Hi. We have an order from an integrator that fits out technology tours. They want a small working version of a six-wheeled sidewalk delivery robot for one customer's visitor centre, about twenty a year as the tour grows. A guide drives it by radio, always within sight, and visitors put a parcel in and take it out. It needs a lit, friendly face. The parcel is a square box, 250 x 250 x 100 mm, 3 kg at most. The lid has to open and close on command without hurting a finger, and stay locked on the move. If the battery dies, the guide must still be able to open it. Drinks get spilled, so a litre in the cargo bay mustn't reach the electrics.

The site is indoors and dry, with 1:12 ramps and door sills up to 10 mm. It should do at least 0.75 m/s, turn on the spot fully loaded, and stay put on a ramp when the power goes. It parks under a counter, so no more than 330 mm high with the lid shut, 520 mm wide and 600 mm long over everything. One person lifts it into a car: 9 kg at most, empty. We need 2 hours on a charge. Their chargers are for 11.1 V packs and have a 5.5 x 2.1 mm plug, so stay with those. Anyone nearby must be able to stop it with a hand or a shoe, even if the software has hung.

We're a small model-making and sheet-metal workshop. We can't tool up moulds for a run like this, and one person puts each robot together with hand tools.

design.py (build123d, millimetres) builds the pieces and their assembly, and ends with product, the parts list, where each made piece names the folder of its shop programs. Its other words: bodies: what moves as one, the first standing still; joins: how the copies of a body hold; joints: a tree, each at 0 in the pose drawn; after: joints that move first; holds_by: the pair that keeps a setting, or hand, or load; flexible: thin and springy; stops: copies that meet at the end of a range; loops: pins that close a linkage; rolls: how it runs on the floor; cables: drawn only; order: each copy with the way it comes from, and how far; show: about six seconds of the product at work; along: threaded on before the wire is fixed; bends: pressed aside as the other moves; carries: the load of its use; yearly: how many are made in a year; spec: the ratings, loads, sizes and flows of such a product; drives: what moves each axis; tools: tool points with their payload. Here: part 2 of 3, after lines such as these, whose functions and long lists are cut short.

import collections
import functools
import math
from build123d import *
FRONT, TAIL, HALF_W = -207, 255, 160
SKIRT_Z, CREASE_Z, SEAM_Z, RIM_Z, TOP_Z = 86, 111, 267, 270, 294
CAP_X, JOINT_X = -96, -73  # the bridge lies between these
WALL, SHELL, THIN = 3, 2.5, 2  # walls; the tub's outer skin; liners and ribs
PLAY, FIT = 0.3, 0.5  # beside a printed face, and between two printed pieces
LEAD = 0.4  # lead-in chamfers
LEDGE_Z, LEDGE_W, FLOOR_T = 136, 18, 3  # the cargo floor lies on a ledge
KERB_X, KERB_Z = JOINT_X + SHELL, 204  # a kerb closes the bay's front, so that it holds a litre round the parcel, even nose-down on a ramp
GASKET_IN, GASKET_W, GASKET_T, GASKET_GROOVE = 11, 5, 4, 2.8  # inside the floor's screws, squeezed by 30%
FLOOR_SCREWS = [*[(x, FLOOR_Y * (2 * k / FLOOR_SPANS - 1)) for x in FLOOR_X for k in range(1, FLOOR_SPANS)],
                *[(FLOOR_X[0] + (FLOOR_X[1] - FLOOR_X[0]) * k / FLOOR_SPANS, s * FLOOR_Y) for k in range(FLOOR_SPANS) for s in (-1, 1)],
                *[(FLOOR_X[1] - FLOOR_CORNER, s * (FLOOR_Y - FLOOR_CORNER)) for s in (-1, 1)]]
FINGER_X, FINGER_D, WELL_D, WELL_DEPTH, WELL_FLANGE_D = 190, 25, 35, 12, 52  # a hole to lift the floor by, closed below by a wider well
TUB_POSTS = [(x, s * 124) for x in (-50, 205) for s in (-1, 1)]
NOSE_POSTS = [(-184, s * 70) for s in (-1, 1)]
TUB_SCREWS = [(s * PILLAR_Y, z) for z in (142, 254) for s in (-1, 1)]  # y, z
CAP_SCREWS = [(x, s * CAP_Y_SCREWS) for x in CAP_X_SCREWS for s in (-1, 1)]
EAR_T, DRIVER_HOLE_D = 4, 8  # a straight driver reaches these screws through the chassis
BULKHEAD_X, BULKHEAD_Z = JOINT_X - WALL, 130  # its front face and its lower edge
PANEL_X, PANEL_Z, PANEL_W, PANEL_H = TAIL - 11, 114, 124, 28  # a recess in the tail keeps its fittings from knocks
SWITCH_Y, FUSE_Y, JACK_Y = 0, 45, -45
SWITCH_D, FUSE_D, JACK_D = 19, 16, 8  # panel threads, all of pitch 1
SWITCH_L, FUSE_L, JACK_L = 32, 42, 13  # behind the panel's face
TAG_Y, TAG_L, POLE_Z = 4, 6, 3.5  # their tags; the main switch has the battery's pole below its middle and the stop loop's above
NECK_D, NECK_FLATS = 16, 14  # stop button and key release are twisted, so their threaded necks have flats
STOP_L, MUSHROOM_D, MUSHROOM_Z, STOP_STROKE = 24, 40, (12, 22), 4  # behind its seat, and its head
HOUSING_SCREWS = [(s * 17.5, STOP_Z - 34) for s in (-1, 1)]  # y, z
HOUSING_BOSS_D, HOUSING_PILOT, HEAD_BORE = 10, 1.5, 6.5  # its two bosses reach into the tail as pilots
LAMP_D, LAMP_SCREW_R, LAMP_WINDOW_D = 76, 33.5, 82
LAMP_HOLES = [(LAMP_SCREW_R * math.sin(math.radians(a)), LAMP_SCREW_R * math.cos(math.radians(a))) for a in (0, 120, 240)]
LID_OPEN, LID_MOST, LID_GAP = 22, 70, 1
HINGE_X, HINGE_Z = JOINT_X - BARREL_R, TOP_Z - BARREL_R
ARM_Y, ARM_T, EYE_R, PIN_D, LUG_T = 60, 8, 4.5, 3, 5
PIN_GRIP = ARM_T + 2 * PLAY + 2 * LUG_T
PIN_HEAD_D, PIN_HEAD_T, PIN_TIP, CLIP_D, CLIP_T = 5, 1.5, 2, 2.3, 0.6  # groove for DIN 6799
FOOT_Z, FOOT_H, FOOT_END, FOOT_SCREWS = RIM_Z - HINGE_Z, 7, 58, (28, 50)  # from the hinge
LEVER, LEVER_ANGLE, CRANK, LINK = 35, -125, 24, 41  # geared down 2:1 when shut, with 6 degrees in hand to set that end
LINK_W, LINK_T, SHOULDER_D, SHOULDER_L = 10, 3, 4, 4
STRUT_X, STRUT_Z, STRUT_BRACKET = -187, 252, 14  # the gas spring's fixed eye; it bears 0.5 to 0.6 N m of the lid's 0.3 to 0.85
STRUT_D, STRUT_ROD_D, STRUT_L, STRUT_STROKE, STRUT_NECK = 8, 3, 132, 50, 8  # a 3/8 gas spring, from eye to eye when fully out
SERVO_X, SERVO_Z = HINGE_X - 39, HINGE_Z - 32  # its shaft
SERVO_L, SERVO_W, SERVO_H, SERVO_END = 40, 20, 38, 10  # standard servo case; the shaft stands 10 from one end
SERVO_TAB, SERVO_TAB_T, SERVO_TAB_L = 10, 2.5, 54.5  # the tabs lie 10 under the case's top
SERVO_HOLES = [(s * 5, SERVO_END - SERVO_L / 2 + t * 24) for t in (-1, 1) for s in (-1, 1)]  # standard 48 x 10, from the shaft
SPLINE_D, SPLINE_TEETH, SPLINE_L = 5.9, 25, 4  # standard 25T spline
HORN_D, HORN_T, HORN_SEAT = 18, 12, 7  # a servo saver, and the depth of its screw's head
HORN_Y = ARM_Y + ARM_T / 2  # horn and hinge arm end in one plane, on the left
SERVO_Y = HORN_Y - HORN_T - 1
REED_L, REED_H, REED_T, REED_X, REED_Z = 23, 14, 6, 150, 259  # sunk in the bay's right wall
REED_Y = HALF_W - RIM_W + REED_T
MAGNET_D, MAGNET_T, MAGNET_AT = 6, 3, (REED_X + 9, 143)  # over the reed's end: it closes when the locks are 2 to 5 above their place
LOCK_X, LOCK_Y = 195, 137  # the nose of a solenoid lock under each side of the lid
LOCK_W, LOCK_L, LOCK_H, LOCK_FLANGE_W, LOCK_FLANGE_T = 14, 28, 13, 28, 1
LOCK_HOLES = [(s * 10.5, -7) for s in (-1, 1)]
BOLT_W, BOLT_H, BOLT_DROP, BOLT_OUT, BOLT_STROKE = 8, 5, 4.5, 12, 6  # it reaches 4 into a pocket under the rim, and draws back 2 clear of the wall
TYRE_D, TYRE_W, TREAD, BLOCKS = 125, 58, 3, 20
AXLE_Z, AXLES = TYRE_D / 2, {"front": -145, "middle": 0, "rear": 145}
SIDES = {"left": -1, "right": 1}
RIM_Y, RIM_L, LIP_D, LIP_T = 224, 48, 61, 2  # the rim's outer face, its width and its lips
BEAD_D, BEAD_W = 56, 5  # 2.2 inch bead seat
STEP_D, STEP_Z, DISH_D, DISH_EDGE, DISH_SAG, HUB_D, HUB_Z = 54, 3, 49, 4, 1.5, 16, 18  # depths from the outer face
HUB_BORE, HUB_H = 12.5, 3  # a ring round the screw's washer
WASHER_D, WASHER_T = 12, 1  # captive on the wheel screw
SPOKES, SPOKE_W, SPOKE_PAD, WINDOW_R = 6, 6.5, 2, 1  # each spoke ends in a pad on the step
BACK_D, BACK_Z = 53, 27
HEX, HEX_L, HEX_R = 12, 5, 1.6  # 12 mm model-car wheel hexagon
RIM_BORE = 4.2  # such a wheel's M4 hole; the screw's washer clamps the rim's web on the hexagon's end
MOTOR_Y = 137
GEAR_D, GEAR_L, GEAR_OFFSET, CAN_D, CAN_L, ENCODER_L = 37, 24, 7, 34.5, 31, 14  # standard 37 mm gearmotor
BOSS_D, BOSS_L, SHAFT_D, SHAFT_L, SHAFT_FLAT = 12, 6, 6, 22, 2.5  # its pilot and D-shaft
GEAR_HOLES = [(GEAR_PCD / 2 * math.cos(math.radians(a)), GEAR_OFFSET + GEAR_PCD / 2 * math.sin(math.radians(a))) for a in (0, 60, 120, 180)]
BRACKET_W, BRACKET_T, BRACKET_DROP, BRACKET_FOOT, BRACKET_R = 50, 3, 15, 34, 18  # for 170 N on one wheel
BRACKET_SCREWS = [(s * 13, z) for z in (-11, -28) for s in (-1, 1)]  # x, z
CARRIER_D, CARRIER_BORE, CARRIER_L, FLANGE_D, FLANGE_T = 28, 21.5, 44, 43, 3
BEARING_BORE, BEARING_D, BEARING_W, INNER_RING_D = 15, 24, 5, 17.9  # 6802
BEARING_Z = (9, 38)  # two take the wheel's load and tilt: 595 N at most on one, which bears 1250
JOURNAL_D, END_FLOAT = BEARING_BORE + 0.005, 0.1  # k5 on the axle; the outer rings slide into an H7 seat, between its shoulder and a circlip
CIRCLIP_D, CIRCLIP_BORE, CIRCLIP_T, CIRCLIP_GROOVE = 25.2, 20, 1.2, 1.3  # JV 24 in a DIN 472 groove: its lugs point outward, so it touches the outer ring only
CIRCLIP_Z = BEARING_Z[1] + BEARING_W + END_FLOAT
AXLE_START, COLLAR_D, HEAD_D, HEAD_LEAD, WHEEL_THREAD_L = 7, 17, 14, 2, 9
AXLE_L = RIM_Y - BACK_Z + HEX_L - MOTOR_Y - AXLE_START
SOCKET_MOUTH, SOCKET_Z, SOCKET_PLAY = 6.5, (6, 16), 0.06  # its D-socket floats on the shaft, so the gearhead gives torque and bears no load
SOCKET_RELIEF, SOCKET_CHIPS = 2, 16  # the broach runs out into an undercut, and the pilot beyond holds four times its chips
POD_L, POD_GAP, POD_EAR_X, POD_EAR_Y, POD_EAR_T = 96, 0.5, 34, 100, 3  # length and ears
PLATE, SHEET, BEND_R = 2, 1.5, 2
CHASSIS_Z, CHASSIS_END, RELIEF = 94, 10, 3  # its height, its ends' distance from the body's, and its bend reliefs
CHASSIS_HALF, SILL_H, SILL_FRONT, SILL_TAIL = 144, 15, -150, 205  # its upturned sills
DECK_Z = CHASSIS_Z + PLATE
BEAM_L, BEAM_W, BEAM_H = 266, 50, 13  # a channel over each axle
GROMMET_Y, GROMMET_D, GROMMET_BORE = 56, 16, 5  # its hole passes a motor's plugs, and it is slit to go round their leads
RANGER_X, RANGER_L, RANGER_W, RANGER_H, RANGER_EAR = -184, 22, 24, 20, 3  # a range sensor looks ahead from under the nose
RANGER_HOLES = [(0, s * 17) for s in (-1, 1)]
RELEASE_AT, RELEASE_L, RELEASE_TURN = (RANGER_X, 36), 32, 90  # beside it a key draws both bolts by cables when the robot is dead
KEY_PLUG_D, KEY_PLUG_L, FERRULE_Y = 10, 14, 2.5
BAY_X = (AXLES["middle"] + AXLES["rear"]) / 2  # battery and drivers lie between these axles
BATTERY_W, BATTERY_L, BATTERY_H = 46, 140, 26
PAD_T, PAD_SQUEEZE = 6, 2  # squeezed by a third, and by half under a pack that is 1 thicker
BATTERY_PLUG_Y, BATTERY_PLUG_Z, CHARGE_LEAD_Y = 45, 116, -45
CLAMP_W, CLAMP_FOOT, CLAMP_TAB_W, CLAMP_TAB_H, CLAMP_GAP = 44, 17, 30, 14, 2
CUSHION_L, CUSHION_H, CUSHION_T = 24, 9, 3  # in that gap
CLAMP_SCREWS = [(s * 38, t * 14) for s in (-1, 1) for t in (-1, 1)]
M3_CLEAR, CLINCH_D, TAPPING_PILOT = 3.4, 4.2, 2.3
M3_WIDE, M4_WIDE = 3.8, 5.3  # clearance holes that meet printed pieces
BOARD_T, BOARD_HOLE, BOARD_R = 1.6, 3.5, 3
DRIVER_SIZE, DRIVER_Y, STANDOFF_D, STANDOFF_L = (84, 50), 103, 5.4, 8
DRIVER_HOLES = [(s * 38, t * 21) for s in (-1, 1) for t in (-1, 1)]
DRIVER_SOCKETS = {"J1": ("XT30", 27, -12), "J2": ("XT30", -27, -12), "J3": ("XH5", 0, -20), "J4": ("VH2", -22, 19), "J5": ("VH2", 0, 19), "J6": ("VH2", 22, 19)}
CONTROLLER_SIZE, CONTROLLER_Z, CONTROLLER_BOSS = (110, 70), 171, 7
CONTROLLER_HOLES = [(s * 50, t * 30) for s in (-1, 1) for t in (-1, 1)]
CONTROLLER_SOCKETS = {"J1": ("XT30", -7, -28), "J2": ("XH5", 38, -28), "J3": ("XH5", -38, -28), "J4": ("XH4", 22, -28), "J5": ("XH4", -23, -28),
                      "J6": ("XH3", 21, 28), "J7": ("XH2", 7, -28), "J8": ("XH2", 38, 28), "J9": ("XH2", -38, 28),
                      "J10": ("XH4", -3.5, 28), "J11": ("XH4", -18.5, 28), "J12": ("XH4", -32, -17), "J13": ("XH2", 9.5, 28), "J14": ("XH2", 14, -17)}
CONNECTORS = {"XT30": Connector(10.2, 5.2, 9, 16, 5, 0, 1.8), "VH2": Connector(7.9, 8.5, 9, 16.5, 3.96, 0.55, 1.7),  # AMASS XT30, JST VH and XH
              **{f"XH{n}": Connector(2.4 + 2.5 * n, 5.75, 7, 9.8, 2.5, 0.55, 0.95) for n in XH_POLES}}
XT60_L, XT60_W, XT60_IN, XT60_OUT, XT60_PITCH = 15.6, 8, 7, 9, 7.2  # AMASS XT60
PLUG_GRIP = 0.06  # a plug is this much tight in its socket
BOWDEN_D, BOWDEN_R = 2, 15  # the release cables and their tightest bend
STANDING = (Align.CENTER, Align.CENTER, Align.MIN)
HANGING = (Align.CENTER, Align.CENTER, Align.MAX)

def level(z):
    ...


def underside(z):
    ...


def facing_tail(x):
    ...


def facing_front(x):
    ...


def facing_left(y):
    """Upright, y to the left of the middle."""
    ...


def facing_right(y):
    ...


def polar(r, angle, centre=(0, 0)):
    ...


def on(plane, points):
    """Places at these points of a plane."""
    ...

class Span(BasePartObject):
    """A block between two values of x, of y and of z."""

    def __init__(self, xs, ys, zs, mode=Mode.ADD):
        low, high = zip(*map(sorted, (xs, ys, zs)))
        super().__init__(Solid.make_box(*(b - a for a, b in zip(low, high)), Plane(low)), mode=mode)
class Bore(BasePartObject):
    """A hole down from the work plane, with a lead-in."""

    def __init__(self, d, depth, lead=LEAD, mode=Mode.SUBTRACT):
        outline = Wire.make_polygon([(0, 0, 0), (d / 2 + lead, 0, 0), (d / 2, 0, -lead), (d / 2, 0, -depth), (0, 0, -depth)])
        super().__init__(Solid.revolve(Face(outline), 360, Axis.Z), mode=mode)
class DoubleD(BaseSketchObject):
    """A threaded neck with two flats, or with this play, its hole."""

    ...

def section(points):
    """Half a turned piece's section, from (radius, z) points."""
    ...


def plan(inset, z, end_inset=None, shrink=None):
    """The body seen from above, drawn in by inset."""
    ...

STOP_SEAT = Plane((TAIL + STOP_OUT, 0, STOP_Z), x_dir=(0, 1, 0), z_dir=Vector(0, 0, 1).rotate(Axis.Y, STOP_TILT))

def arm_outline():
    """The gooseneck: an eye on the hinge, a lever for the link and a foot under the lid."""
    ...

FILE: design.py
def make_hinge_arm():
    with BuildPart() as arm:
        extrude(arm_outline(), -ARM_T, dir=(0, 0, 1))
        Bore(PIN_D, ARM_T, lead=PLAY)
        with Locations(polar(LEVER, LEVER_ANGLE)):
            Hole(1.5)  # M3
        with Locations(*on(Plane.XZ.offset(FOOT_H - FOOT_Z), [(x, -ARM_T / 2) for x in FOOT_SCREWS])):
            Hole(M3_CLEAR / 2, FOOT_H + 1)
    return arm.part


PIN_R, GROOVE_Z = PIN_D / 2 - 0.02, PIN_GRIP + FIT
PIN_L = GROOVE_Z + CLIP_T + PIN_TIP


def make_hinge_pin():
    """A headed pin with a groove for an E-clip; z runs from under its head to its tip."""
    with BuildPart() as pin:
        revolve(section([(0, -PIN_HEAD_T), (PIN_HEAD_D / 2, -PIN_HEAD_T), (PIN_HEAD_D / 2, 0), (PIN_R, 0), (PIN_R, PIN_L - LEAD), (PIN_R - LEAD, PIN_L), (0, PIN_L)]), Axis.Z)
        with BuildSketch(level(GROOVE_Z)):
            Circle(PIN_D)
            Circle(CLIP_D / 2, mode=Mode.SUBTRACT)
        extrude(amount=CLIP_T + 0.05, mode=Mode.SUBTRACT)
    return pin.part


def make_link():
    with BuildPart() as link:
        with BuildSketch():
            with Locations((LINK / 2, 0)):
                SlotCenterToCenter(LINK, LINK_W)
            with Locations((0, 0), (LINK, 0)):
                Circle(SHOULDER_D / 2, mode=Mode.SUBTRACT)
        extrude(amount=LINK_T)
    return link.part


# ================================================================ wheel and drive
def window_outline():
    """One window between two spokes; it lies about +x."""
    half = 180 / SPOKES
    apex = SPOKE_W / 2 / math.sin(math.radians(half))
    with BuildSketch() as window:
        Polygon((apex, 0), polar(DISH_D, -half, (apex, 0)), polar(DISH_D, half, (apex, 0)), align=None)
        Circle(DISH_D / 2 + FIT, mode=Mode.INTERSECT)
        fillet(window.vertices(), WINDOW_R)
    return window.sketch


def hexagon(across, corner):
    with BuildSketch() as outline:
        RegularPolygon(across / 2, 6, major_radius=False)
        fillet(outline.vertices(), corner)
    return outline.sketch


RIM_STEP = [(STEP_D / 2 + LEAD, 0), (STEP_D / 2, -LEAD), (STEP_D / 2, -STEP_Z), (DISH_D / 2, -STEP_Z), (DISH_D / 2, -DISH_EDGE)]
RIM_HUB = [(HUB_D / 2, -HUB_Z), (HUB_D / 2 - 1, HUB_H - HUB_Z), (HUB_BORE / 2, HUB_H - HUB_Z), (HUB_BORE / 2, -HUB_Z), (RIM_BORE / 2, -HUB_Z), (RIM_BORE / 2, -BACK_Z)]
RIM_BACK = [(BACK_D / 2, -BACK_Z), (BACK_D / 2, LEAD - RIM_L), (BACK_D / 2 + LEAD, -RIM_L)]
RIM_OUTSIDE = [(LIP_D / 2 - LEAD, -RIM_L), (LIP_D / 2, LEAD - RIM_L), (LIP_D / 2, LIP_T - RIM_L), (BEAD_D / 2, LIP_T - RIM_L),
               (BEAD_D / 2, -LIP_T), (LIP_D / 2, -LIP_T), (LIP_D / 2, -LEAD), (LIP_D / 2 - LEAD, 0)]
HEX_SOCKET = HEX + 0.1


def make_rim():
    """A moulded, plated model-truck rim: six dished spokes and a stepped lip; z = 0 is its outer face."""
    with BuildPart() as rim:
        with BuildSketch(Plane.XZ):
            with BuildLine():
                Polyline(*RIM_HUB, *RIM_BACK, *RIM_OUTSIDE, *RIM_STEP)
                SagittaArc(RIM_STEP[-1], RIM_HUB[0], -DISH_SAG)
            make_face()
        revolve(axis=Axis.Z)
        with BuildSketch(level(-STEP_Z)):
            with PolarLocations(0, SPOKES, 180 / SPOKES):
                Rectangle(STEP_D, SPOKE_W, align=(Align.MIN, Align.CENTER))
            Circle(STEP_D / 2, mode=Mode.INTERSECT)
            Circle(DISH_D / 2, mode=Mode.SUBTRACT)
        extrude(amount=SPOKE_PAD)
        with BuildSketch():
            with PolarLocations(0, SPOKES):
                add(window_outline())
        extrude(amount=-BACK_Z, mode=Mode.SUBTRACT)
        extrude(Pos(0, 0, -BACK_Z) * hexagon(HEX_SOCKET, HEX_R), HEX_L, mode=Mode.SUBTRACT)
    return rim.part


def both_halves(half):
    """A section that is alike on both sides of z = 0, from its (radius, z) points on one."""
    return section([*[(r, -z) for r, z in half[::-1]], *half])


def casing():
    """The tyre's section under the tread, down to the rim."""
    bead, crown = RIM_L / 2 - LIP_T, TYRE_D / 2 - TREAD
    heel, shoulder = (LIP_D / 2 + PLAY, bead), (crown - 3.5, 20.5)
    with BuildSketch(Plane.XZ) as half:
        with BuildLine():
            Polyline((BEAD_D / 2, 0), (BEAD_D / 2, bead), heel)
            ThreePointArc(heel, (43, TYRE_W / 2), shoulder)
            Polyline(shoulder, (crown, 14), (crown, 0))
            mirror(about=Plane.XZ)
        make_face()
    return half.sketch


TYRE_ROOM = [(57, 13), (53.5, 19.5), (48, 25), (39, 25.5), (32.5, 20), (BEAD_D / 2, RIM_L / 2 - LIP_T - BEAD_W)]  # radius, from the middle
TREAD_LINE = [(0, 13), (1.8, 18), (4.8, 22.5), (8.5, 26.5), (14, 28.8)]  # under the crown, from the middle
CROWN_BLOCK = [(-8, 2.5), (-2, -1), (5, 2.5), (8.5, 6.5), (2.5, 10), (-3.5, 7)]  # round the tyre, across it
SHOULDER_BLOCK = [(-5.5, 12.5), (0, 9), (5.5, 12.5), (5.5, 32), (-5.5, 32)]


def make_tyre():
    """A hollow monster-truck tyre with staggered chevron blocks and shoulder lugs."""
    crown, pitch = TYRE_D / 2, 360 / BLOCKS
    with BuildPart(mode=Mode.PRIVATE) as tread:
        revolve(both_halves([(crown - drop, z) for drop, z in TREAD_LINE]), Axis.Z)
    with BuildPart(mode=Mode.PRIVATE) as blocks:
        for outline, turn in ((CROWN_BLOCK, 0), (SHOULDER_BLOCK, 0.64 * pitch)):
            for side in (-1, 1):
                with BuildPart(mode=Mode.PRIVATE) as block:
                    with BuildSketch(Plane((-crown * 0.75, 0, 0), x_dir=(0, -1, 0), z_dir=(-1, 0, 0))):
                        Polygon(*[(u, side * v) for u, v in outline[::side]], align=None)
                    extrude(amount=crown / 3)
                    add(tread.part, mode=Mode.INTERSECT)
                with PolarLocations(0, BLOCKS, turn + pitch * side / 4):
                    add(block.part, clean=False)
    with BuildPart() as tyre:
        revolve(casing(), Axis.Z)
        add(blocks.part, clean=False)
        revolve(both_halves(TYRE_ROOM), Axis.Z, mode=Mode.SUBTRACT, clean=False)
    return tyre.part


def make_tyre_foam():
    with BuildPart() as foam:
        revolve(both_halves(TYRE_ROOM), Axis.Z)
    return foam.part


def make_gearmotor(encoder=False):
    """The case of a 37 mm gearmotor; the origin is on its shaft, in the gearhead's face."""
    with BuildPart() as case:
        with Locations((0, GEAR_OFFSET)):
            Cylinder(GEAR_D / 2, GEAR_L, align=HANGING)
            Cylinder(CAN_D / 2, GEAR_L + CAN_L, align=HANGING)
            if encoder:
                Cylinder(CAN_D / 2 - 0.5, GEAR_L + CAN_L + ENCODER_L, align=HANGING)
        Cylinder(BOSS_D / 2 - 0.02, BOSS_L, align=STANDING)
        chamfer(case.edges().group_by(Axis.Z)[-1] + case.edges().group_by(Axis.Z)[0], LEAD)
        with Locations((0, 0, BOSS_L)):
            Cylinder(SHAFT_D / 2 + 0.02, BOSS_L + 14, align=HANGING, mode=Mode.SUBTRACT)
        with Locations(*GEAR_HOLES):
            Cylinder(1.5, 5, align=HANGING, mode=Mode.SUBTRACT)
    return case.part


def make_gearmotor_shaft():
    with BuildPart() as shaft:
        with Locations((0, 0, -13.9)):
            Cylinder(SHAFT_D / 2 - 0.01, SHAFT_L + 13.9, align=STANDING)
        chamfer(shaft.edges().group_by(Axis.Z)[-1], LEAD)
        Span((-SHAFT_D, SHAFT_D), (-SHAFT_D, -SHAFT_FLAT), (AXLE_START, SHAFT_L), mode=Mode.SUBTRACT)
    return shaft.part


BRACKET_TOP = CHASSIS_Z - AXLE_Z


def bent(points, thickness, radius=BEND_R):
    """The section of a bent sheet, from the corners of its middle line."""
    with BuildSketch() as cut:
        with BuildLine():
            FilletPolyline(*points, radius=radius + thickness / 2)
            offset(amount=thickness / 2, side=Side.BOTH, kind=Kind.INTERSECTION)
        make_face()
        for end, inner in ((points[0], points[1]), (points[-1], points[-2])):
            way = Vector(*end) - Vector(*inner)
            with Locations(Location(end, math.degrees(math.atan2(way.Y, way.X)))):
                Rectangle(thickness, 2 * thickness, align=(Align.MIN, Align.CENTER), mode=Mode.SUBTRACT)
    return cut.sketch


def bracket_outline(margin, top):
    """The bracket seen along the axle, with a margin round it."""
    with BuildSketch() as outline:
        with Locations((0, top)):
            Rectangle(BRACKET_W + 2 * margin, top + BRACKET_DROP + margin, align=(Align.CENTER, Align.MAX))
        fillet(outline.vertices().group_by(Axis.Y)[0], BRACKET_R + margin)
    return outline.sketch


def make_motor_bracket():
    """An angle under the chassis that holds a gearmotor by its face."""
    middle = BRACKET_T / 2
    with BuildPart() as bracket:
        side = bent([(-BRACKET_DROP, middle), (BRACKET_TOP - middle, middle), (BRACKET_TOP - middle, -BRACKET_FOOT)], BRACKET_T, BRACKET_T)
        extrude(Plane.YZ * side, BRACKET_W / 2, both=True)
        extrude(bracket_outline(0, BRACKET_TOP + 1), BRACKET_FOOT, both=True, mode=Mode.INTERSECT)
        Hole((BOSS_D + LEAD) / 2, BRACKET_T)
        with Locations(*GEAR_HOLES):
            Hole(M3_CLEAR / 2, BRACKET_T)
        with Locations(*on(Plane.XZ.offset(-BRACKET_TOP), BRACKET_SCREWS)):
            Hole(1.5, BRACKET_T)  # M3
    return bracket.part


PILOT_L, SEAT_Z, RETAINER_Z = BOSS_L - BRACKET_T, BEARING_Z[0] - BRACKET_T, CIRCLIP_Z + CIRCLIP_T - CIRCLIP_GROOVE - BRACKET_T  # from the carrier's back


def make_bearing_carrier():
    """A tube, piloted on the gearhead's boss, with one seat for the wheel's two ball bearings."""
    with BuildPart() as carrier:
        with Locations((0, GEAR_OFFSET)):
            Cylinder(FLANGE_D / 2, FLANGE_T, align=STANDING)
        Cylinder(CARRIER_D / 2, CARRIER_L, align=STANDING)
        chamfer(carrier.edges().group_by(Axis.Z)[-1], LEAD)
        with Locations(level(CARRIER_L)):
            Bore(BEARING_D, CARRIER_L - SEAT_Z)
            Bore(CARRIER_BORE, CARRIER_L - PILOT_L)
        with Locations(underside(0)):
            Bore(BOSS_D, PILOT_L)
        with Locations((0, 0, RETAINER_Z)):
            Cylinder(CIRCLIP_D / 2, CIRCLIP_GROOVE, align=STANDING, mode=Mode.SUBTRACT)
        with Locations(*GEAR_HOLES):
            Hole(M3_CLEAR / 2, FLANGE_T)
    return carrier.part


SHOULDERS = BEARING_Z[0] + BEARING_W - AXLE_START, BEARING_Z[1] - AXLE_START  # from the axle's inner end
JOURNAL_END = SHOULDERS[1] + BEARING_W + 1
AXLE_MOTOR_END = [(JOURNAL_D / 2 - FIT, 0), (JOURNAL_D / 2, 3 * FIT), (JOURNAL_D / 2, SHOULDERS[0]), (COLLAR_D / 2, SHOULDERS[0])]
AXLE_WHEEL_END = [(HEAD_D / 2 - HEAD_LEAD, AXLE_L), (HEAD_D / 2, AXLE_L - HEAD_LEAD),
                  (HEAD_D / 2, JOURNAL_END + 3 * FIT), (JOURNAL_D / 2, JOURNAL_END), (JOURNAL_D / 2, SHOULDERS[1]), (COLLAR_D / 2, SHOULDERS[1])]


def d_socket():
    """The gearmotor's D-shaft with play all round."""
    with BuildSketch() as outline:
        Circle(SHAFT_D / 2 + SOCKET_PLAY)
        with Locations((0, -SHAFT_FLAT - SOCKET_PLAY)):
            Rectangle(2 * SHAFT_D, SHAFT_D, align=(Align.CENTER, Align.MAX), mode=Mode.SUBTRACT)
    return outline.sketch


def make_axle():
    """From the D-shaft to the wheel's hexagon; a bearing is pressed up to each of its shoulders."""
    with BuildPart() as axle:
        revolve(section([(0, 0), *AXLE_MOTOR_END, *AXLE_WHEEL_END[::-1], (0, AXLE_L)]), Axis.Z)
        with BuildSketch(level(AXLE_L)):
            Circle(HEAD_D)
            add(hexagon(HEX, HEX_R + 0.2), mode=Mode.SUBTRACT)
        extrude(amount=-HEX_L - 1, mode=Mode.SUBTRACT)
        with Locations(underside(0)):
            Bore(SOCKET_MOUTH, SOCKET_Z[0])
            Bore(2 * SHAFT_FLAT, SOCKET_Z[1] + SOCKET_CHIPS)
        with Locations(level(SOCKET_Z[1])):
            Cylinder(SOCKET_MOUTH / 2, SOCKET_RELIEF, align=STANDING, mode=Mode.SUBTRACT)
        extrude(d_socket(), SOCKET_Z[1], mode=Mode.SUBTRACT)
        with Locations(level(AXLE_L)):
            Cylinder(2, WHEEL_THREAD_L, align=HANGING, mode=Mode.SUBTRACT)  # M4
    return axle.part


def make_motor_cover():
    """The black pod that shields a gearmotor and its leads; the bracket closes its outer end."""
    with BuildPart() as pod:
        extrude(Pos(0, 0, BRACKET_T) * bracket_outline(POD_GAP + THIN, BRACKET_TOP), -POD_L)
        fillet(pod.faces().sort_by(Axis.Z)[0].edges().filter_by(lambda e: e.center().Y < BRACKET_TOP - 1), THIN)
        extrude(Pos(0, 0, BRACKET_T) * bracket_outline(POD_GAP, BRACKET_TOP), THIN - POD_L, mode=Mode.SUBTRACT)
        with BuildSketch(Plane.XZ.offset(-BRACKET_TOP)):  # ears
            with Locations((0, POD_EAR_Y - MOTOR_Y)):
                RectangleRounded(2 * POD_EAR_X + 11, 18, 5)
                Rectangle(BRACKET_W + 2 * POD_GAP, 18, mode=Mode.SUBTRACT)
                with GridLocations(2 * POD_EAR_X, 0, 2, 1):
                    Circle(M3_WIDE / 2, mode=Mode.SUBTRACT)
        extrude(amount=POD_EAR_T)
    return pod.part


# ================================================================ chassis
BEAM_SCREWS = [(x, s * (MOTOR_Y + z)) for x, z in BRACKET_SCREWS for s in SIDES.values()]
BEAM_HOLES = [(M3_CLEAR, BEAM_SCREWS), (GROMMET_D, [(0, s * GROMMET_Y) for s in SIDES.values()])]
POD_NUTS = [(x + t * POD_EAR_X, s * POD_EAR_Y) for x in AXLES.values() for s in SIDES.values() for t in (-1, 1)]
CLAMP_NUTS = [(BAY_X + x, y) for x, y in CLAMP_SCREWS]
RANGER_NUTS = [(RANGER_X + x, y) for x, y in RANGER_HOLES]
STANDOFFS = [(BAY_X + x, s * DRIVER_Y + y) for s in SIDES.values() for x, y in DRIVER_HOLES]
CHASSIS_HOLES = [*[(d, [(axle + x, y) for axle in AXLES.values() for x, y in points]) for d, points in BEAM_HOLES],
                 (CLINCH_D, POD_NUTS + CLAMP_NUTS + RANGER_NUTS), (STANDOFF_D, STANDOFFS), (M4_WIDE, TUB_POSTS + NOSE_POSTS),
                 (DRIVER_HOLE_D, CAP_SCREWS), (GROMMET_D, [(RANGER_X, 0)])]


def chassis_deck():
    """The flat of the tray between its sills; it follows the skirt so closely that no finger passes."""
    with BuildSketch() as deck:
        add(plan(HALF_W - CHASSIS_HALF, 0, CHASSIS_END))
        with Locations(*[((SILL_FRONT + SILL_TAIL) / 2, s * CHASSIS_HALF) for s in SIDES.values()]):
            Rectangle(SILL_TAIL - SILL_FRONT + 2 * RELIEF, 2 * (PLATE + BEND_R + PLATE), mode=Mode.SUBTRACT)
        with Locations(RELEASE_AT):
            DoubleD(PLAY, mode=Mode.SUBTRACT)
    return deck.sketch


def channel(width, height, thickness):
    """The section of a channel that stands on its back."""
    half, middle = (width - thickness) / 2, thickness / 2
    return bent([(-half, height), (-half, middle), (half, middle), (half, height)], thickness)


def make_chassis():
    """The tray that closes the body from below."""
    with BuildPart() as chassis:
        extrude(chassis_deck(), PLATE)
        extrude(facing_tail(SILL_FRONT) * channel(2 * CHASSIS_HALF, SILL_H, PLATE), SILL_TAIL - SILL_FRONT, dir=(1, 0, 0))
        for d, points in CHASSIS_HOLES:
            with Locations(*points):
                Hole(d / 2, PLATE)
    return chassis.part


def make_cross_member():
    with BuildPart() as beam:
        extrude(Plane.XZ * channel(BEAM_W, BEAM_H, SHEET), BEAM_L / 2, both=True)
        for d, points in BEAM_HOLES:
            with Locations(*points):
                Hole(d / 2, SHEET)
    return beam.part


CLAMP_H = PAD_T - PAD_SQUEEZE + BATTERY_H + SHEET
CLAMP_X, CLAMP_Y = BATTERY_W / 2 + CLAMP_GAP + SHEET, BATTERY_L / 2 + CLAMP_GAP + SHEET  # outside its legs and tabs


def make_battery_clamp():
    """A hat over the battery, with a tab down each end."""
    middle = SHEET / 2
    leg, tab, top = CLAMP_X - middle, CLAMP_Y - middle, CLAMP_H - middle
    with BuildPart() as clamp:
        hat = bent([(-CLAMP_X - CLAMP_FOOT, middle), (-leg, middle), (-leg, top), (leg, top), (leg, middle), (CLAMP_X + CLAMP_FOOT, middle)], SHEET)
        extrude(Plane.XZ * hat, CLAMP_W / 2, both=True)
        ends = bent([(-tab, CLAMP_H - CLAMP_TAB_H), (-tab, top), (tab, top), (tab, CLAMP_H - CLAMP_TAB_H)], SHEET)
        extrude(Plane.YZ * ends, CLAMP_TAB_W / 2, both=True)
        with Locations(*CLAMP_SCREWS):
            Hole(M3_CLEAR / 2, SHEET)
    return clamp.part


def make_battery_pad():
    with BuildPart() as pad:
        with BuildSketch():
            RectangleRounded(BATTERY_W - 4, BATTERY_L - 4, 4)
        extrude(amount=PAD_T)
    return pad.part


def make_battery_cushion():
    with BuildPart() as cushion:
        with BuildSketch():
            RectangleRounded(CUSHION_L, CUSHION_H, 2)
        extrude(amount=CUSHION_T)
    return cushion.part


def make_board(size, holes, sockets):
    with BuildPart() as board:
        with BuildSketch():
            RectangleRounded(*size, BOARD_R)
            with Locations(*holes):
                Circle(BOARD_HOLE / 2, mode=Mode.SUBTRACT)
            for socket, x, y in [(CONNECTORS[kind], x, y) for kind, x, y in sockets.values() if kind in ("XT30", "VH2")]:  # the power sockets' legs
                with Locations(*[(x + pole * socket.pitch / 2, y + socket.row) for pole in (-1, 1)]):
                    Circle(socket.leg / 2, mode=Mode.SUBTRACT)
        extrude(amount=BOARD_T)
    return board.part


def make_driver_board():
    return make_board(DRIVER_SIZE, DRIVER_HOLES, DRIVER_SOCKETS)


def make_controller_board():
    return make_board(CONTROLLER_SIZE, CONTROLLER_HOLES, CONTROLLER_SOCKETS)


def make_lamp_board():
    with BuildPart() as board:
        with BuildSketch():
            Circle(LAMP_D / 2)
            with Locations(*LAMP_HOLES):
                Circle(BOARD_HOLE / 2, mode=Mode.SUBTRACT)
        extrude(amount=BOARD_T)
    return board.part


# ================================================================ bought units
BATTERY_Z = DECK_Z + PAD_T - PAD_SQUEEZE


def keyed(length, width):
    """The outline of an XT plug: one end has its corners cut."""
    with BuildSketch() as outline:
        Rectangle(length, width)
        chamfer(outline.vertices().group_by(Axis.X)[0], width / 4)
    return outline.sketch


def make_battery():
    with BuildPart() as pack:
        Box(BATTERY_W, BATTERY_L, BATTERY_H, align=STANDING)
        fillet(pack.edges(), 2)
        socket = Plane((BATTERY_W / 2, BATTERY_PLUG_Y, BATTERY_PLUG_Z - BATTERY_Z), x_dir=(0, 1, 0), z_dir=(1, 0, 0))
        extrude(socket * keyed(XT60_L - 2, XT60_W - 2), -XT60_IN, mode=Mode.SUBTRACT)
        extrude(socket * Pos(CHARGE_LEAD_Y - BATTERY_PLUG_Y, 0) * plug_nose("XH2"), 2 - CONNECTORS["XH2"].height, mode=Mode.SUBTRACT)
    return pack.part


def make_battery_plug():
    with BuildPart() as plug:
        extrude(keyed(XT60_L, XT60_W), XT60_OUT)
        extrude(keyed(XT60_L - 2 + PLUG_GRIP, XT60_W - 2 + PLUG_GRIP), -XT60_IN)
    return plug.part


def plug_nose(kind, tight=0):
    """What enters a socket of this kind."""
    size = CONNECTORS[kind]
    if kind == "XT30":
        return keyed(size.length - 1.4 + tight, size.width - 1.4 + tight)
    with BuildSketch() as outline:
        Rectangle(size.length - 1.7 + tight, size.width - 1.6 + tight)
        with Locations((0, size.width / 2)):
            Rectangle(1.5, 1, align=(Align.CENTER, Align.MAX))
    return outline.sketch


def make_socket(kind):
    size = CONNECTORS[kind]
    with BuildPart() as socket:
        if kind == "XT30":
            extrude(keyed(size.length, size.width), size.height)
        else:
            Box(size.length, size.width, size.height, align=STANDING)
        extrude(Pos(0, 0, 2) * plug_nose(kind), size.height, mode=Mode.SUBTRACT)
    return socket.part


def make_plug(kind):
    size = CONNECTORS[kind]
    with BuildPart() as plug:
        extrude(Pos(0, 0, 2) * plug_nose(kind, PLUG_GRIP), size.mated - 2)
        if kind == "XT30":
            extrude(Pos(0, 0, size.height) * keyed(size.length, size.width), size.mated - size.height)
    return plug.part


def spline(d):
    with BuildSketch() as teeth:
        Polygon(*[polar(d / 2 - 0.25 * (k % 2), 180 * k / SPLINE_TEETH) for k in range(2 * SPLINE_TEETH)], align=None)
    return teeth.sketch


def make_servo():
    """A standard servo's case; the origin is on its shaft, in its top."""
    middle = (0, SERVO_END - SERVO_L / 2)
    with BuildPart() as case:
        with BuildSketch():
            with Locations(middle):
                RectangleRounded(SERVO_W, SERVO_L, 1.5)
        extrude(amount=-SERVO_H)
        with BuildSketch(level(-SERVO_TAB)):
            with Locations(middle):
                RectangleRounded(SERVO_W - 1, SERVO_TAB_L, 1.5)
            with Locations(*SERVO_HOLES):
                Circle(2, mode=Mode.SUBTRACT)
        extrude(amount=-SERVO_TAB_T)
        Cylinder(SPLINE_D / 2 + 0.02, 10, align=HANGING, mode=Mode.SUBTRACT)
    return case.part


def make_servo_shaft():
    with BuildPart() as shaft:
        Cylinder(SPLINE_D / 2, 9.9, align=HANGING)
        extrude(spline(SPLINE_D), SPLINE_L)
        with Locations((0, 0, SPLINE_L)):
            Cylinder(1.5, 6, align=HANGING, mode=Mode.SUBTRACT)
    return shaft.part


def make_servo_horn():
    """A servo saver: a sprung cam in its hub lets the arm give way; z = 0 is its outer face."""
    with BuildPart() as horn:
        Cylinder(HORN_D / 2, HORN_T, align=HANGING)
        with BuildSketch():
            with Locations((CRANK / 2, 0)):
                SlotCenterToCenter(CRANK, 9)
        extrude(amount=-5)
        extrude(Pos(0, 0, -HORN_T) * spline(SPLINE_D), SPLINE_L - 1, mode=Mode.SUBTRACT)
        CounterBoreHole(1.6, 3.1, HORN_SEAT, HORN_T)
        with Locations((CRANK, 0)):
            Hole(1.5)
    return horn.part

def strut_end(d, start, end):
    """An eye at the origin, and a round bar along +x."""
    with BuildPart() as part:
        with BuildSketch():
            Circle(LINK_W / 2)
            Rectangle(STRUT_NECK, STRUT_ROD_D + 1, align=(Align.MIN, Align.CENTER))
            Circle(SHOULDER_D / 2, mode=Mode.SUBTRACT)
        extrude(amount=LINK_T / 2, both=True)
        with Locations(facing_tail(start)):
            Cylinder(d / 2, end - start, align=STANDING)
    return part.part


def make_gas_spring():
    mouth = STRUT_L - STRUT_STROKE - STRUT_NECK
    with BuildPart() as tube:
        add(strut_end(STRUT_D, STRUT_NECK, mouth))
        with Locations(facing_tail(mouth)):
            Cylinder(STRUT_ROD_D / 2 + 0.02, STRUT_STROKE + STRUT_NECK, align=HANGING, mode=Mode.SUBTRACT)
    return tube.part


def make_gas_spring_rod():
    return strut_end(STRUT_ROD_D, STRUT_NECK, STRUT_STROKE + 2 * STRUT_NECK)


def make_lock():
    """A solenoid lock's case; it hangs under z = 0, and its bolt points to +y. A contact in it closes in the last 0.5 of the bolt's way out."""
    with BuildPart() as case:
        Span((-LOCK_W / 2, LOCK_W / 2), (-LOCK_L, 0), (-LOCK_H, 0))
        Span((-LOCK_FLANGE_W / 2, LOCK_FLANGE_W / 2), (-LOCK_L, 0), (-LOCK_FLANGE_T, 0))
        Span((-BOLT_W / 2 - 0.05, BOLT_W / 2 + 0.05), (-BOLT_OUT - BOLT_STROKE, 0), (-BOLT_DROP - BOLT_H - 0.05, 0.05 - BOLT_DROP), mode=Mode.SUBTRACT)
        with Locations(*LOCK_HOLES):
            Hole(1.6)
    return case.part


def make_lock_bolt():
    """Its underside is bevelled, so it snaps in over the rim."""
    with BuildPart() as bolt:
        Span((-BOLT_W / 2, BOLT_W / 2), (-BOLT_OUT, BOLT_OUT), (-BOLT_DROP - BOLT_H, -BOLT_DROP))
        chamfer(bolt.edges().group_by(Axis.Y)[-1].sort_by(Axis.Z)[0], BOLT_H - FIT)
    return bolt.part


def make_reed_switch():
    with BuildPart() as reed:
        Box(REED_L, REED_H, REED_T, align=STANDING)
        fillet(reed.edges().filter_by(Axis.Z), 1)
    return reed.part


def make_range_sensor():
    """It hangs under z = 0 by two ears, with its window toward -x and its socket on top."""
    with BuildPart() as sensor:
        Box(RANGER_L, RANGER_W, RANGER_H, align=HANGING)
        with BuildSketch():
            SlotCenterToCenter(math.dist(*RANGER_HOLES), 10, rotation=90)
            with Locations(*RANGER_HOLES):
                Circle(M3_CLEAR / 2, mode=Mode.SUBTRACT)
        extrude(amount=-RANGER_EAR)
        with BuildSketch(facing_front(-RANGER_L / 2)):
            with Locations((0, 5 - RANGER_H)):
                SlotOverall(12, 6)
        extrude(amount=-FIT, mode=Mode.SUBTRACT)
        extrude(plug_nose("XH4"), 2 - CONNECTORS["XH4"].height, mode=Mode.SUBTRACT)
    return sensor.part


def tags(length, poles=(0,)):
    """Two solder tags for each pole, which end this far behind the panel's face."""
    with BuildPart() as part:
        with Locations(*[(s * TAG_Y, pole, -length) for pole in poles for s in (-1, 1)]):
            Box(0.8, 4.8, TAG_L, align=STANDING)
    return part.part


def make_panel_fitting(d, length, cap_d, cap_h, poles=(0,)):
    """A switch or fuse holder with a threaded neck, a flange and tags; z = 0 is the panel's face."""
    with BuildPart() as fitting:
        revolve(section([(0, 1.5 + cap_h), (cap_d / 2 - 0.5, 1.5 + cap_h), (cap_d / 2, 1 + cap_h), (cap_d / 2, 1.5), (d / 2 + 1, 1.5), (d / 2 + 1.5, 1), (d / 2 + 1.5, 0),
                         (d / 2, 0), (d / 2, -12), (d / 2 - 1, -12), (d / 2 - 1, TAG_L - length), (0, TAG_L - length)]), Axis.Z)
        add(tags(length, poles))
    return fitting.part


def keyed_barrel(flange_d, flange_h, length):
    """A flange, a threaded neck with flats and a body, bored for what moves in it; z = 0 is the panel's face."""
    with BuildPart() as barrel:
        Cylinder(flange_d / 2, flange_h, align=STANDING)
        chamfer(barrel.edges().group_by(Axis.Z)[-1], FIT)
        with BuildSketch():
            DoubleD()
        extrude(amount=-12)
        Cylinder(NECK_FLATS / 2 - FIT, length, align=HANGING)
        with Locations(level(flange_h)):
            Cylinder(KEY_PLUG_D / 2 + 0.02, KEY_PLUG_L + 0.1, align=HANGING, mode=Mode.SUBTRACT)
    return barrel.part


def make_stop_button():
    with BuildPart() as body:
        add(keyed_barrel(NECK_D + 8, MUSHROOM_Z[0] - STOP_STROKE - 0.1, STOP_L - TAG_L))
        add(tags(STOP_L))
    return body.part


def make_stop_mushroom():
    """It latches when struck, and is twisted to let go."""
    (under, top), r = MUSHROOM_Z, MUSHROOM_D / 2
    with BuildPart() as head:
        with BuildSketch(Plane.XZ):
            with BuildLine():
                Polyline((0, top), (0, under - KEY_PLUG_L), (KEY_PLUG_D / 2, under - KEY_PLUG_L), (KEY_PLUG_D / 2, under), (r, under), (r, top - 4))
                TangentArc((0, top), (r, top - 4), tangent=(1, 0))
            make_face()
        revolve(axis=Axis.Z)
        fillet(head.edges().filter_by(lambda e: e.is_closed and e.radius > r - 1), 1.5)
    return head.part


def make_key_release():
    """A key's barrel with a drum in it that winds up two Bowden cables."""
    with BuildPart() as barrel:
        add(keyed_barrel(NECK_D + 3, THIN, RELEASE_L - TAG_L))
        with Locations(*[(0, s * FERRULE_Y, -RELEASE_L) for s in SIDES.values()]):
            Cylinder(BOWDEN_D, TAG_L, align=STANDING)
    return barrel.part


def make_key_plug():
    with BuildPart() as plug:
        with Locations(level(THIN)):
            Cylinder(KEY_PLUG_D / 2, KEY_PLUG_L, align=HANGING)
            Box(1.5, 6, KEY_PLUG_L - THIN, align=HANGING, mode=Mode.SUBTRACT)
    return plug.part


def make_jack():
    with BuildPart() as jack:
        revolve(section([(2.8, 2), (5, 2), (5, 0), (4, 0), (4, -8), (3.25, -8), (3.25, -JACK_L), (0, -JACK_L), (0, 0), (1.05, 0), (1.05, -7), (2.8, -7)]), Axis.Z)
    return jack.part


def make_panel_nut(d):
    with BuildPart() as nut:
        with BuildSketch():
            RegularPolygon((d + 3) / 2, 6, major_radius=False)
            Circle(d / 2, mode=Mode.SUBTRACT)
        extrude(amount=3)
    return nut.part


def make_grommet():
    grip, r = PLATE + SHEET, GROMMET_D / 2
    with BuildPart() as grommet:
        revolve(section([(GROMMET_BORE / 2, -1.5), (r, -1.5), (r + 1, -0.5), (r + 1, 0), (r, 0), (r, grip), (r + 1, grip), (r + 1, grip + 0.5),
                         (r, grip + 1.5), (GROMMET_BORE / 2, grip + 1.5)]), Axis.Z)
        Box(GROMMET_D, 0.1, GROMMET_D, align=(Align.MIN, Align.CENTER, Align.CENTER), mode=Mode.SUBTRACT)
    return grommet.part


# ================================================================ standard parts
def make_screw(d, length, head, key, socket):
    """A screw from the (radius, z) points of its head, with a hexagon socket."""
    with BuildPart() as screw:
        revolve(section([(0, -length), (0.38 * d, -length), (d / 2, 0.12 * d - length), (d / 2, 0), *head, (0, head[-1][1])]), Axis.Z)
        with BuildSketch(level(head[-1][1])):
            RegularPolygon(key / 2, 6, major_radius=False)
        extrude(amount=-socket, mode=Mode.SUBTRACT)
    return screw.part


def make_cap_screw(d, length):
    r = {3: 2.75, 4: 3.5}[d]
    return make_screw(d, length, [(r, 0), (r, 0.9 * d), (0.9 * r, d)], {3: 2.5, 4: 3}[d], 0.55 * d)


def make_button_screw(d, length):
    r, h = 0.95 * d, 0.55 * d
    return make_screw(d, length, [(r, 0), (r, 0.15 * h), (0.9 * r, 0.4 * h), (0.68 * r, 0.75 * h), (0.42 * r, h)], {3: 2, 4: 2.5}[d], 0.6 * h)


def make_wheel_screw():
    """An M4 x 12 cap screw with its captive washer; z = 0 is the washer's underside."""
    return make_screw(4, 12 - WASHER_T, [(WASHER_D / 2, 0), (WASHER_D / 2, WASHER_T), (3.5, WASHER_T), (3.5, WASHER_T + 3.6), (3.15, WASHER_T + 4)], 3, 2.2)


def make_shoulder_screw():
    r = SHOULDER_D / 2 - 0.02
    return make_screw(3, 4.5, [(r, 0), (r, SHOULDER_L), (3.5, SHOULDER_L), (3.5, SHOULDER_L + 3)], 2, 2)


def make_tapping_screw():
    with BuildPart() as screw:
        revolve(section([(0, -9.5), (0.3, -9.5), (1.45, -7.2), (1.45, 0), (2.75, 0), (2.75, 1.4), (1.8, 2.4), (0, 2.4)]), Axis.Z)
        with BuildSketch(level(2.4)):
            Rectangle(3, 0.7)
            Rectangle(0.7, 3)
        extrude(amount=-1.3, mode=Mode.SUBTRACT)
    return screw.part


def make_ring(outside, bore, z0, z1):
    with BuildPart() as ring:
        revolve(section([(bore / 2, z0), (outside / 2, z0), (outside / 2, z1), (bore / 2, z1)]), Axis.Z)
    return ring.part


def make_clinch_nut():
    with BuildPart() as nut:
        revolve(section([(1.5, -0.9), (CLINCH_D / 2, -0.9), (CLINCH_D / 2, 0), (3.15, 0), (3.15, 1.5), (1.5, 1.5)]), Axis.Z)
    return nut.part


def make_e_clip():
    with BuildPart() as clip:
        with BuildSketch():
            Circle(3)
            Circle(CLIP_D / 2, mode=Mode.SUBTRACT)
            Rectangle(3, 1.94, align=(Align.MIN, Align.CENTER), mode=Mode.SUBTRACT)
        extrude(amount=CLIP_T)
    return clip.part


def make_circlip():
    with BuildPart() as clip:
        with BuildSketch():
            Circle(CIRCLIP_D / 2)
            Circle(CIRCLIP_BORE / 2, mode=Mode.SUBTRACT)
            Rectangle(CIRCLIP_D, 7, align=(Align.MIN, Align.CENTER), mode=Mode.SUBTRACT)
        extrude(amount=CIRCLIP_T)
    return clip.part


def make_magnet():
    with BuildPart() as magnet:
        Cylinder(MAGNET_D / 2, MAGNET_T, align=STANDING)
    return magnet.part


# ================================================================ places, in the order of assembly
PLACES, JOINS, BODIES = collections.defaultdict(list), [], collections.defaultdict(list, frame=[])
UP, DOWN, AHEAD, ASTERN = (0, 0, 1), (0, 0, -1), (-1, 0, 0), (1, 0, 0)
HOME, OVER = Location(), Rot(180, 0, 0)


def copy(piece, place, body="frame"):
    """Places one more copy of a piece on a body, and gives its name."""
    PLACES[piece].append(place)
    BODIES[body].append(name := f"{piece}-{len(PLACES[piece])}")
    return name


def turned(place, way):
    return (place * Pos(*way)).position - place.position


def put(names, way=None, travel=0):
    return {"put": names, "from": [round(v, 6) for v in way], "travel": travel} if way else {"put": names}


def fit(piece, places, travel, body="frame", into=None, join="press", way=UP):
    """A step that brings copies in along their own z; with into, they are joined to that copy."""
    names = [copy(piece, place, body) for place in places]
    JOINS.extend([name, into, join] for name in names if into)
    return put(names, turned(places[0], way), travel)


def group(name, steps, way, travel):
    return [{"group": name, "steps": steps}, put(["@" + name], way, travel)]


def wheel_plane(x, s):
    return Plane((x, s * MOTOR_Y, AXLE_Z), x_dir=(-s, 0, 0), z_dir=(0, s, 0)).location


WHEELS = {f"{axle} {side} wheel": (x, s) for axle, x in AXLES.items() for side, s in SIDES.items()}
MOTORS, TYRES = {}, {}


def wheel_drive(wheel):
    """Bracket, gearmotor, bearings and axle, built aside and put under the chassis. All their screws take threadlocker."""
    at, kind = wheel_plane(*WHEELS[wheel]), "Encoder gearmotor" if "middle" in wheel else "Gearmotor"
    out, bracket = turned(at, UP), copy("Motor bracket", at)
    MOTORS[wheel] = [copy(kind, at), copy(kind + " shaft", at, wheel)]
    carrier, axle = copy("Bearing carrier", at * Pos(0, 0, BRACKET_T)), copy("Axle", at * Pos(0, 0, AXLE_START), wheel)
    inboard, outboard = ([copy("Bearing outer ring", at * Pos(0, 0, z)), copy("Bearing inner ring", at * Pos(0, 0, z), wheel)] for z in BEARING_Z)
    JOINS.extend([rings[1], axle, "press"] for rings in (inboard, outboard))
    return group(wheel + " drive", [
        put([bracket]),
        put(MOTORS[wheel], -out, 65),
        put([carrier], out, 25),
        fit("Cap screw M3x10", [at * p for p in on(level(BRACKET_T + FLANGE_T), GEAR_HOLES)], 55),
        *group(wheel + " axle", [put([axle]), put(inboard, -out, 15), put(outboard, out, 35)], out, 45),
        fit("Circlip", [at * Pos(0, 0, CIRCLIP_Z)], 25, into=carrier, join="snap"),
    ], DOWN, 20)


def road_wheel(wheel):
    x, s = WHEELS[wheel]
    at = wheel_plane(x, s) * Pos(0, 0, RIM_Y - MOTOR_Y)
    middle = Location((x, s * (RIM_Y - RIM_L / 2), AXLE_Z), (90, 0, 0))
    rim, TYRES[wheel] = copy("Rim", at, wheel), copy("Tyre", middle, wheel)
    JOINS.append([TYRES[wheel], rim, "glue"])
    steps = [put([rim]), put([TYRES[wheel], copy("Tyre foam", middle, wheel)], (0, s, 0), TYRE_W)]  # the beads are stretched over the lips, not slid on
    return [*group(wheel, steps, (0, s, 0), 45), fit("Wheel screw", [at * Pos(0, 0, -HUB_Z)], 35, wheel)]  # tightened to 0.7 N m; its dry patch locks it: no liquid meets the ABS


def board(piece, place, sockets):
    """The steps that solder its sockets to a board."""
    name = copy(piece, place)
    return [put([name]), *[fit(f"Socket {kind}", [place * Pos(x, y, BOARD_T)], 10, into=name, join="solder") for kind, x, y in sockets.values()]]


def plugs(steps, sockets):
    """The steps that plug the harness into that board, by reference."""
    names = [step["put"][0].split("-") for step in steps[1:]]
    return {j: fit(piece.replace("Socket", "Plug"), [PLACES[piece][int(k) - 1]], 12, into=f"{piece}-{k}") for j, (piece, k) in zip(sockets, names)}


# ---------------------------------------------------------------- chassis
ORDER = [put([copy("Chassis", Pos(0, 0, CHASSIS_Z))]),
         fit("Clinch nut", on(level(DECK_Z), POD_NUTS + RANGER_NUTS), 5, into="Chassis-1"),
         fit("Clinch nut", [Pos(x, y, CHASSIS_Z) * OVER for x, y in CLAMP_NUTS], 5, into="Chassis-1"),
         fit("Standoff", on(level(CHASSIS_Z), STANDOFFS), 12, into="Chassis-1", way=DOWN),
         fit("Cross member", [Pos(x, 0, DECK_Z) for x in AXLES.values()], 20)]
for wheel, (x, s) in WHEELS.items():
    ORDER += wheel_drive(wheel)
    ORDER += [fit("Cap screw M3x8", on(level(DECK_Z + SHEET), [(x + u, y) for u, y in BEAM_SCREWS if y * s > 0]), 25),
              fit("Grommet", [Pos(x, s * GROMMET_Y, CHASSIS_Z)], 10),
              put([copy("Motor cover", wheel_plane(x, s))], DOWN, 55),
              fit("Button screw M3x8", [Pos(x + t * POD_EAR_X, s * POD_EAR_Y, CHASSIS_Z - POD_EAR_T) * OVER for t in (-1, 1)], 15)]
DRIVERS = {side: Location((BAY_X, s * DRIVER_Y, CHASSIS_Z + STANDOFF_L), 90 + 90 * s) for side, s in SIDES.items()}
DRIVER_PLUGS = {}
for side, place in DRIVERS.items():
    steps = board("Driver board", place, DRIVER_SOCKETS)
    ORDER += [*group(side + " driver", steps, UP, 20), fit("Button screw M3x6", [place * Pos(x, y, BOARD_T) for x, y in DRIVER_HOLES], 15)]
    DRIVER_PLUGS[side] = plugs(steps, DRIVER_SOCKETS)
SUPPLY_PLUG = DRIVER_PLUGS["left"].pop("J1")  # it comes with the tub
RELEASE = Pos(*RELEASE_AT, CHASSIS_Z) * OVER
RANGER_PLUG = Pos(RANGER_X, 0, CHASSIS_Z - CONNECTORS["XH4"].height)
ORDER += [*DRIVER_PLUGS["left"].values(), *DRIVER_PLUGS["right"].values(),
          fit("Range sensor", [Pos(RANGER_X, 0, CHASSIS_Z)], 25, way=DOWN),
          fit("Button screw M3x8", [Pos(x, y, CHASSIS_Z - RANGER_EAR) * OVER for x, y in RANGER_NUTS], 25),
          fit("Plug XH4", [RANGER_PLUG], 12, into="Range sensor-1"),
          put([copy("Key release", RELEASE), copy("Key plug", RELEASE, "key")], DOWN, RELEASE_L + 5),  # its cables are hooked into the locks once the lid hangs
          fit(f"Panel nut M{NECK_D}", on(level(DECK_Z), [RELEASE_AT]), RELEASE_L + 2)]
BATTERY_PLUG = facing_tail(BAY_X + BATTERY_W / 2).location * Pos(BATTERY_PLUG_Y, BATTERY_PLUG_Z)
clamp = [put([copy("Battery clamp", Pos(BAY_X, 0, DECK_Z))])]
for k, reach in enumerate((CLAMP_X, CLAMP_Y) * 2):  # one cushion in each leg and tab
    face = Location((BAY_X, 0, DECK_Z + CLAMP_H - CLAMP_TAB_H + 1 + CUSHION_H / 2), 90 * k) * facing_front(reach - SHEET).location
    clamp.append(fit("Battery cushion", [face], 10, into="Battery clamp-1", join="glue"))
CHARGE_PLUG = BATTERY_PLUG * Pos(CHARGE_LEAD_Y - BATTERY_PLUG_Y, 0, -CONNECTORS["XH2"].height)
ORDER += [fit("Battery pad", [Pos(BAY_X, 0, DECK_Z)], 20, into="Chassis-1", join="glue"),
          fit("Battery", [Pos(BAY_X, 0, BATTERY_Z)], 20),
          *group("clamp", clamp, UP, 35),
          fit("Button screw M3x6", on(level(DECK_Z + SHEET), CLAMP_NUTS), 35)]

# ---------------------------------------------------------------- tub; its fittings are wired and sleeved on the bench, and all their leads end in plugs
REED = facing_left(-REED_Y).location * Pos(REED_X, REED_Z)
steps = [put([copy("Tub", HOME)]),
         fit("Insert M4", [Pos(x, y, DECK_Z) * OVER for x, y in TUB_POSTS], 20, into="Tub-1"),
         fit("Insert M3", on(level(LEDGE_Z), FLOOR_SCREWS), 10, into="Tub-1"),
         fit("Insert M3", on(facing_front(JOINT_X), TUB_SCREWS), 10, into="Tub-1"),
         fit("Reed switch", [REED], 10, into="Tub-1", join="glue"),
         fit("Floor gasket", [Pos(0, 0, LEDGE_Z - GASKET_GROOVE)], 140, into="Tub-1", join="glue")]
for piece, y, d, length in (("Main switch", SWITCH_Y, SWITCH_D, SWITCH_L), ("Fuse holder", FUSE_Y, FUSE_D, FUSE_L), ("Charge socket", JACK_Y, JACK_D, JACK_L)):
    steps += [fit(piece, on(facing_tail(PANEL_X), [(y, PANEL_Z)]), length + 15), fit(f"Panel nut M{d}", on(facing_front(PANEL_X - SHELL), [(-y, PANEL_Z)]), length + 2)]
STOP = STOP_SEAT.location
stop = [put([copy("Stop housing", HOME)]),
        put([copy("Stop button", STOP), copy("Stop mushroom", STOP, "stop")], STOP_SEAT.z_dir, STOP_L + 5),
        fit(f"Panel nut M{NECK_D}", [STOP * Pos(0, 0, -WALL) * OVER], 2 * STOP_L)]
steps += [fit("Insert M3", on(facing_tail(TAIL - HOUSING_PILOT), HOUSING_SCREWS), 10, into="Tub-1"),
          *group("stop", stop, ASTERN, 15),
          fit("Cap screw M3x8", on(facing_tail(TAIL - HOUSING_PILOT + WALL), HOUSING_SCREWS), 30)]
ORDER += [*group("tub", steps, UP, 60), fit("Button screw M4x10", [Pos(x, y, CHASSIS_Z) * OVER for x, y in TUB_POSTS], 20), SUPPLY_PLUG]

# ---------------------------------------------------------------- bulkhead, with servo and controller
LEVER_PIN = polar(LEVER, LEVER_ANGLE + LID_OPEN, (HINGE_X, HINGE_Z))
SPAN = math.dist(LEVER_PIN, (SERVO_X, SERVO_Z))
CRANK_ANGLE = math.degrees(math.atan2(LEVER_PIN[1] - SERVO_Z, LEVER_PIN[0] - SERVO_X) - math.acos((CRANK**2 + SPAN**2 - LINK**2) / (2 * CRANK * SPAN)))
CRANK_PIN = polar(CRANK, CRANK_ANGLE, (SERVO_X, SERVO_Z))
LINK_ANGLE = math.degrees(math.atan2(LEVER_PIN[1] - CRANK_PIN[1], LEVER_PIN[0] - CRANK_PIN[0]))
SERVO, HORN = (facing_left(y).location * Pos(SERVO_X, SERVO_Z) for y in (SERVO_Y, HORN_Y))
CONTROLLER = facing_front(BULKHEAD_X - CONTROLLER_BOSS).location * Pos(0, CONTROLLER_Z)
controller = board("Controller board", CONTROLLER, CONTROLLER_SOCKETS)
steps = [put([copy("Bulkhead", HOME)]),
         fit("Insert M3", [CONTROLLER * Pos(*p) for p in CONTROLLER_HOLES], 10, into="Bulkhead-1"),
         fit("Insert M3", on(facing_right(HORN_Y), [(-STRUT_X, STRUT_Z)]), 10, into="Bulkhead-1"),
         put([copy("Servo", SERVO), copy("Servo shaft", SERVO * Rot(0, 0, CRANK_ANGLE), "crank")], AHEAD, 30),
         fit("Tapping screw", [SERVO * Pos(x, y, -SERVO_TAB) for x, y in SERVO_HOLES], 25),
         fit("Servo horn", [HORN * Rot(0, 0, CRANK_ANGLE)], 10, "crank"),
         fit("Button screw M3x6", [HORN * Pos(0, 0, -HORN_SEAT)], 18, "crank"),
         *group("controller", controller, AHEAD, 20),
         fit("Button screw M3x6", [CONTROLLER * Pos(x, y, BOARD_T) for x, y in CONTROLLER_HOLES], 15)]
CONTROLLER_PLUGS = plugs(controller, CONTROLLER_SOCKETS)
LOCK_PLUGS = [CONTROLLER_PLUGS.pop(j) for j in ("J10", "J11")]  # they come with the lid
STOP_PLUG = CONTROLLER_PLUGS.pop("J13")  # it comes with the nose
ORDER += [*group("bulkhead", steps, AHEAD, 30), fit("Cap screw M3x8", on(facing_front(BULKHEAD_X), TUB_SCREWS), 15), *CONTROLLER_PLUGS.values()]

# ---------------------------------------------------------------- the battery's plugs and the floor; the fuse stays out of its holder until the robot is whole
FLOOR_TILT = 30  # the floor goes in front edge first, under the hoods
steps = [put([copy("Cargo floor", Pos(0, 0, LEDGE_Z))]), fit("Finger well", [Pos(FINGER_X, 0, LEDGE_Z)], 20, into="Cargo floor-1", join="glue", way=DOWN)]
ORDER += [fit("Plug XH2", [CHARGE_PLUG], 10, into="Battery-1"),
          fit("Battery plug", [BATTERY_PLUG], 10, into="Battery-1"),
          {"group": "floor", "steps": steps},
          {**put(["@floor"], (Rot(0, -FLOOR_TILT, 0) * Pos(*ASTERN)).position, TAIL - JOINT_X), "turn": {"at": [KERB_X + 1, 0, LEDGE_Z + FLOOR_T], "axis": [0, -1, 0], "angle": FLOOR_TILT}},
          fit("Button screw M3x8", on(level(LEDGE_Z + FLOOR_T), FLOOR_SCREWS), 15)]

# ---------------------------------------------------------------- lid
LID = Pos(HINGE_X, 0, HINGE_Z) * Rot(0, -LID_OPEN, 0) * Pos(-HINGE_X, 0, -HINGE_Z)
FEET = [(HINGE_X + x, s * ARM_Y) for x in FOOT_SCREWS for s in SIDES.values()]
steps = [put([copy("Lid", LID, "lid")]),
         fit("Insert M3", [LID * Pos(x, y, RIM_Z) * OVER for x, y in FEET], 10, "lid", "Lid-1"),
         fit("Lid seal", [LID * Pos(0, 0, RIM_Z)], 10, "lid", "Lid-1", "glue", DOWN),
         fit("Magnet", [LID * Pos(*MAGNET_AT, RIM_Z)], 10, "lid", "Lid-1", "glue", DOWN),
         fit("Hinge arm", [LID * facing_left(ARM_T / 2 - s * ARM_Y).location * Pos(HINGE_X, HINGE_Z) for s in SIDES.values()], 30, "lid", way=(0, -1, 0)),
         fit("Cap screw M3x12", [LID * Pos(x, y, RIM_Z - FOOT_H) * OVER for x, y in FEET], 20, "lid")]
LOCKS, BOLTS = {side + " bolt": LID * Location((LOCK_X, s * LOCK_Y, RIM_Z), 90 - 90 * s) for side, s in SIDES.items()}, {}
for bolt, place in LOCKS.items():
    BOLTS[bolt] = [copy("Lock", place, "lid"), copy("Lock bolt", place, bolt)]
    steps += [put(BOLTS[bolt], turned(place, DOWN), 15), fit("Tapping screw", [place * Pos(x, y, -LOCK_FLANGE_T) * OVER for x, y in LOCK_HOLES], 25, "lid")]
ORDER += [*group("lid", steps, UP, 60), *LOCK_PLUGS]
for s in SIDES.values():
    pin = Plane((HINGE_X, s * (ARM_Y + PIN_GRIP / 2), HINGE_Z), x_dir=(1, 0, 0), z_dir=(0, -s, 0)).location
    ORDER += [fit("Hinge pin", [pin], 25, way=DOWN), fit("E clip", [pin * Pos(0, 0, GROOVE_Z)], 8, way=AHEAD)]
ORDER += [fit("Link", [facing_left(HORN_Y + 0.1).location * Location(CRANK_PIN, LINK_ANGLE)], 15, "link"),  # it can float 1 on the shoulders
          fit("Shoulder screw", on(facing_left(HORN_Y), [CRANK_PIN]), 15, "crank"),  # both with threadlocker, as is the horn's screw
          fit("Shoulder screw", on(facing_left(HORN_Y), [LEVER_PIN]), 15, "lid")]
STRUT_SPAN, STRUT_ANGLE = math.dist(LEVER_PIN, (STRUT_X, STRUT_Z)), math.degrees(math.atan2(LEVER_PIN[1] - STRUT_Z, LEVER_PIN[0] - STRUT_X))
STRUT_Y = HORN_Y + 0.1 + LINK_T / 2
STRUT = facing_left(-STRUT_Y).location * Location((STRUT_X, STRUT_Z), STRUT_ANGLE)
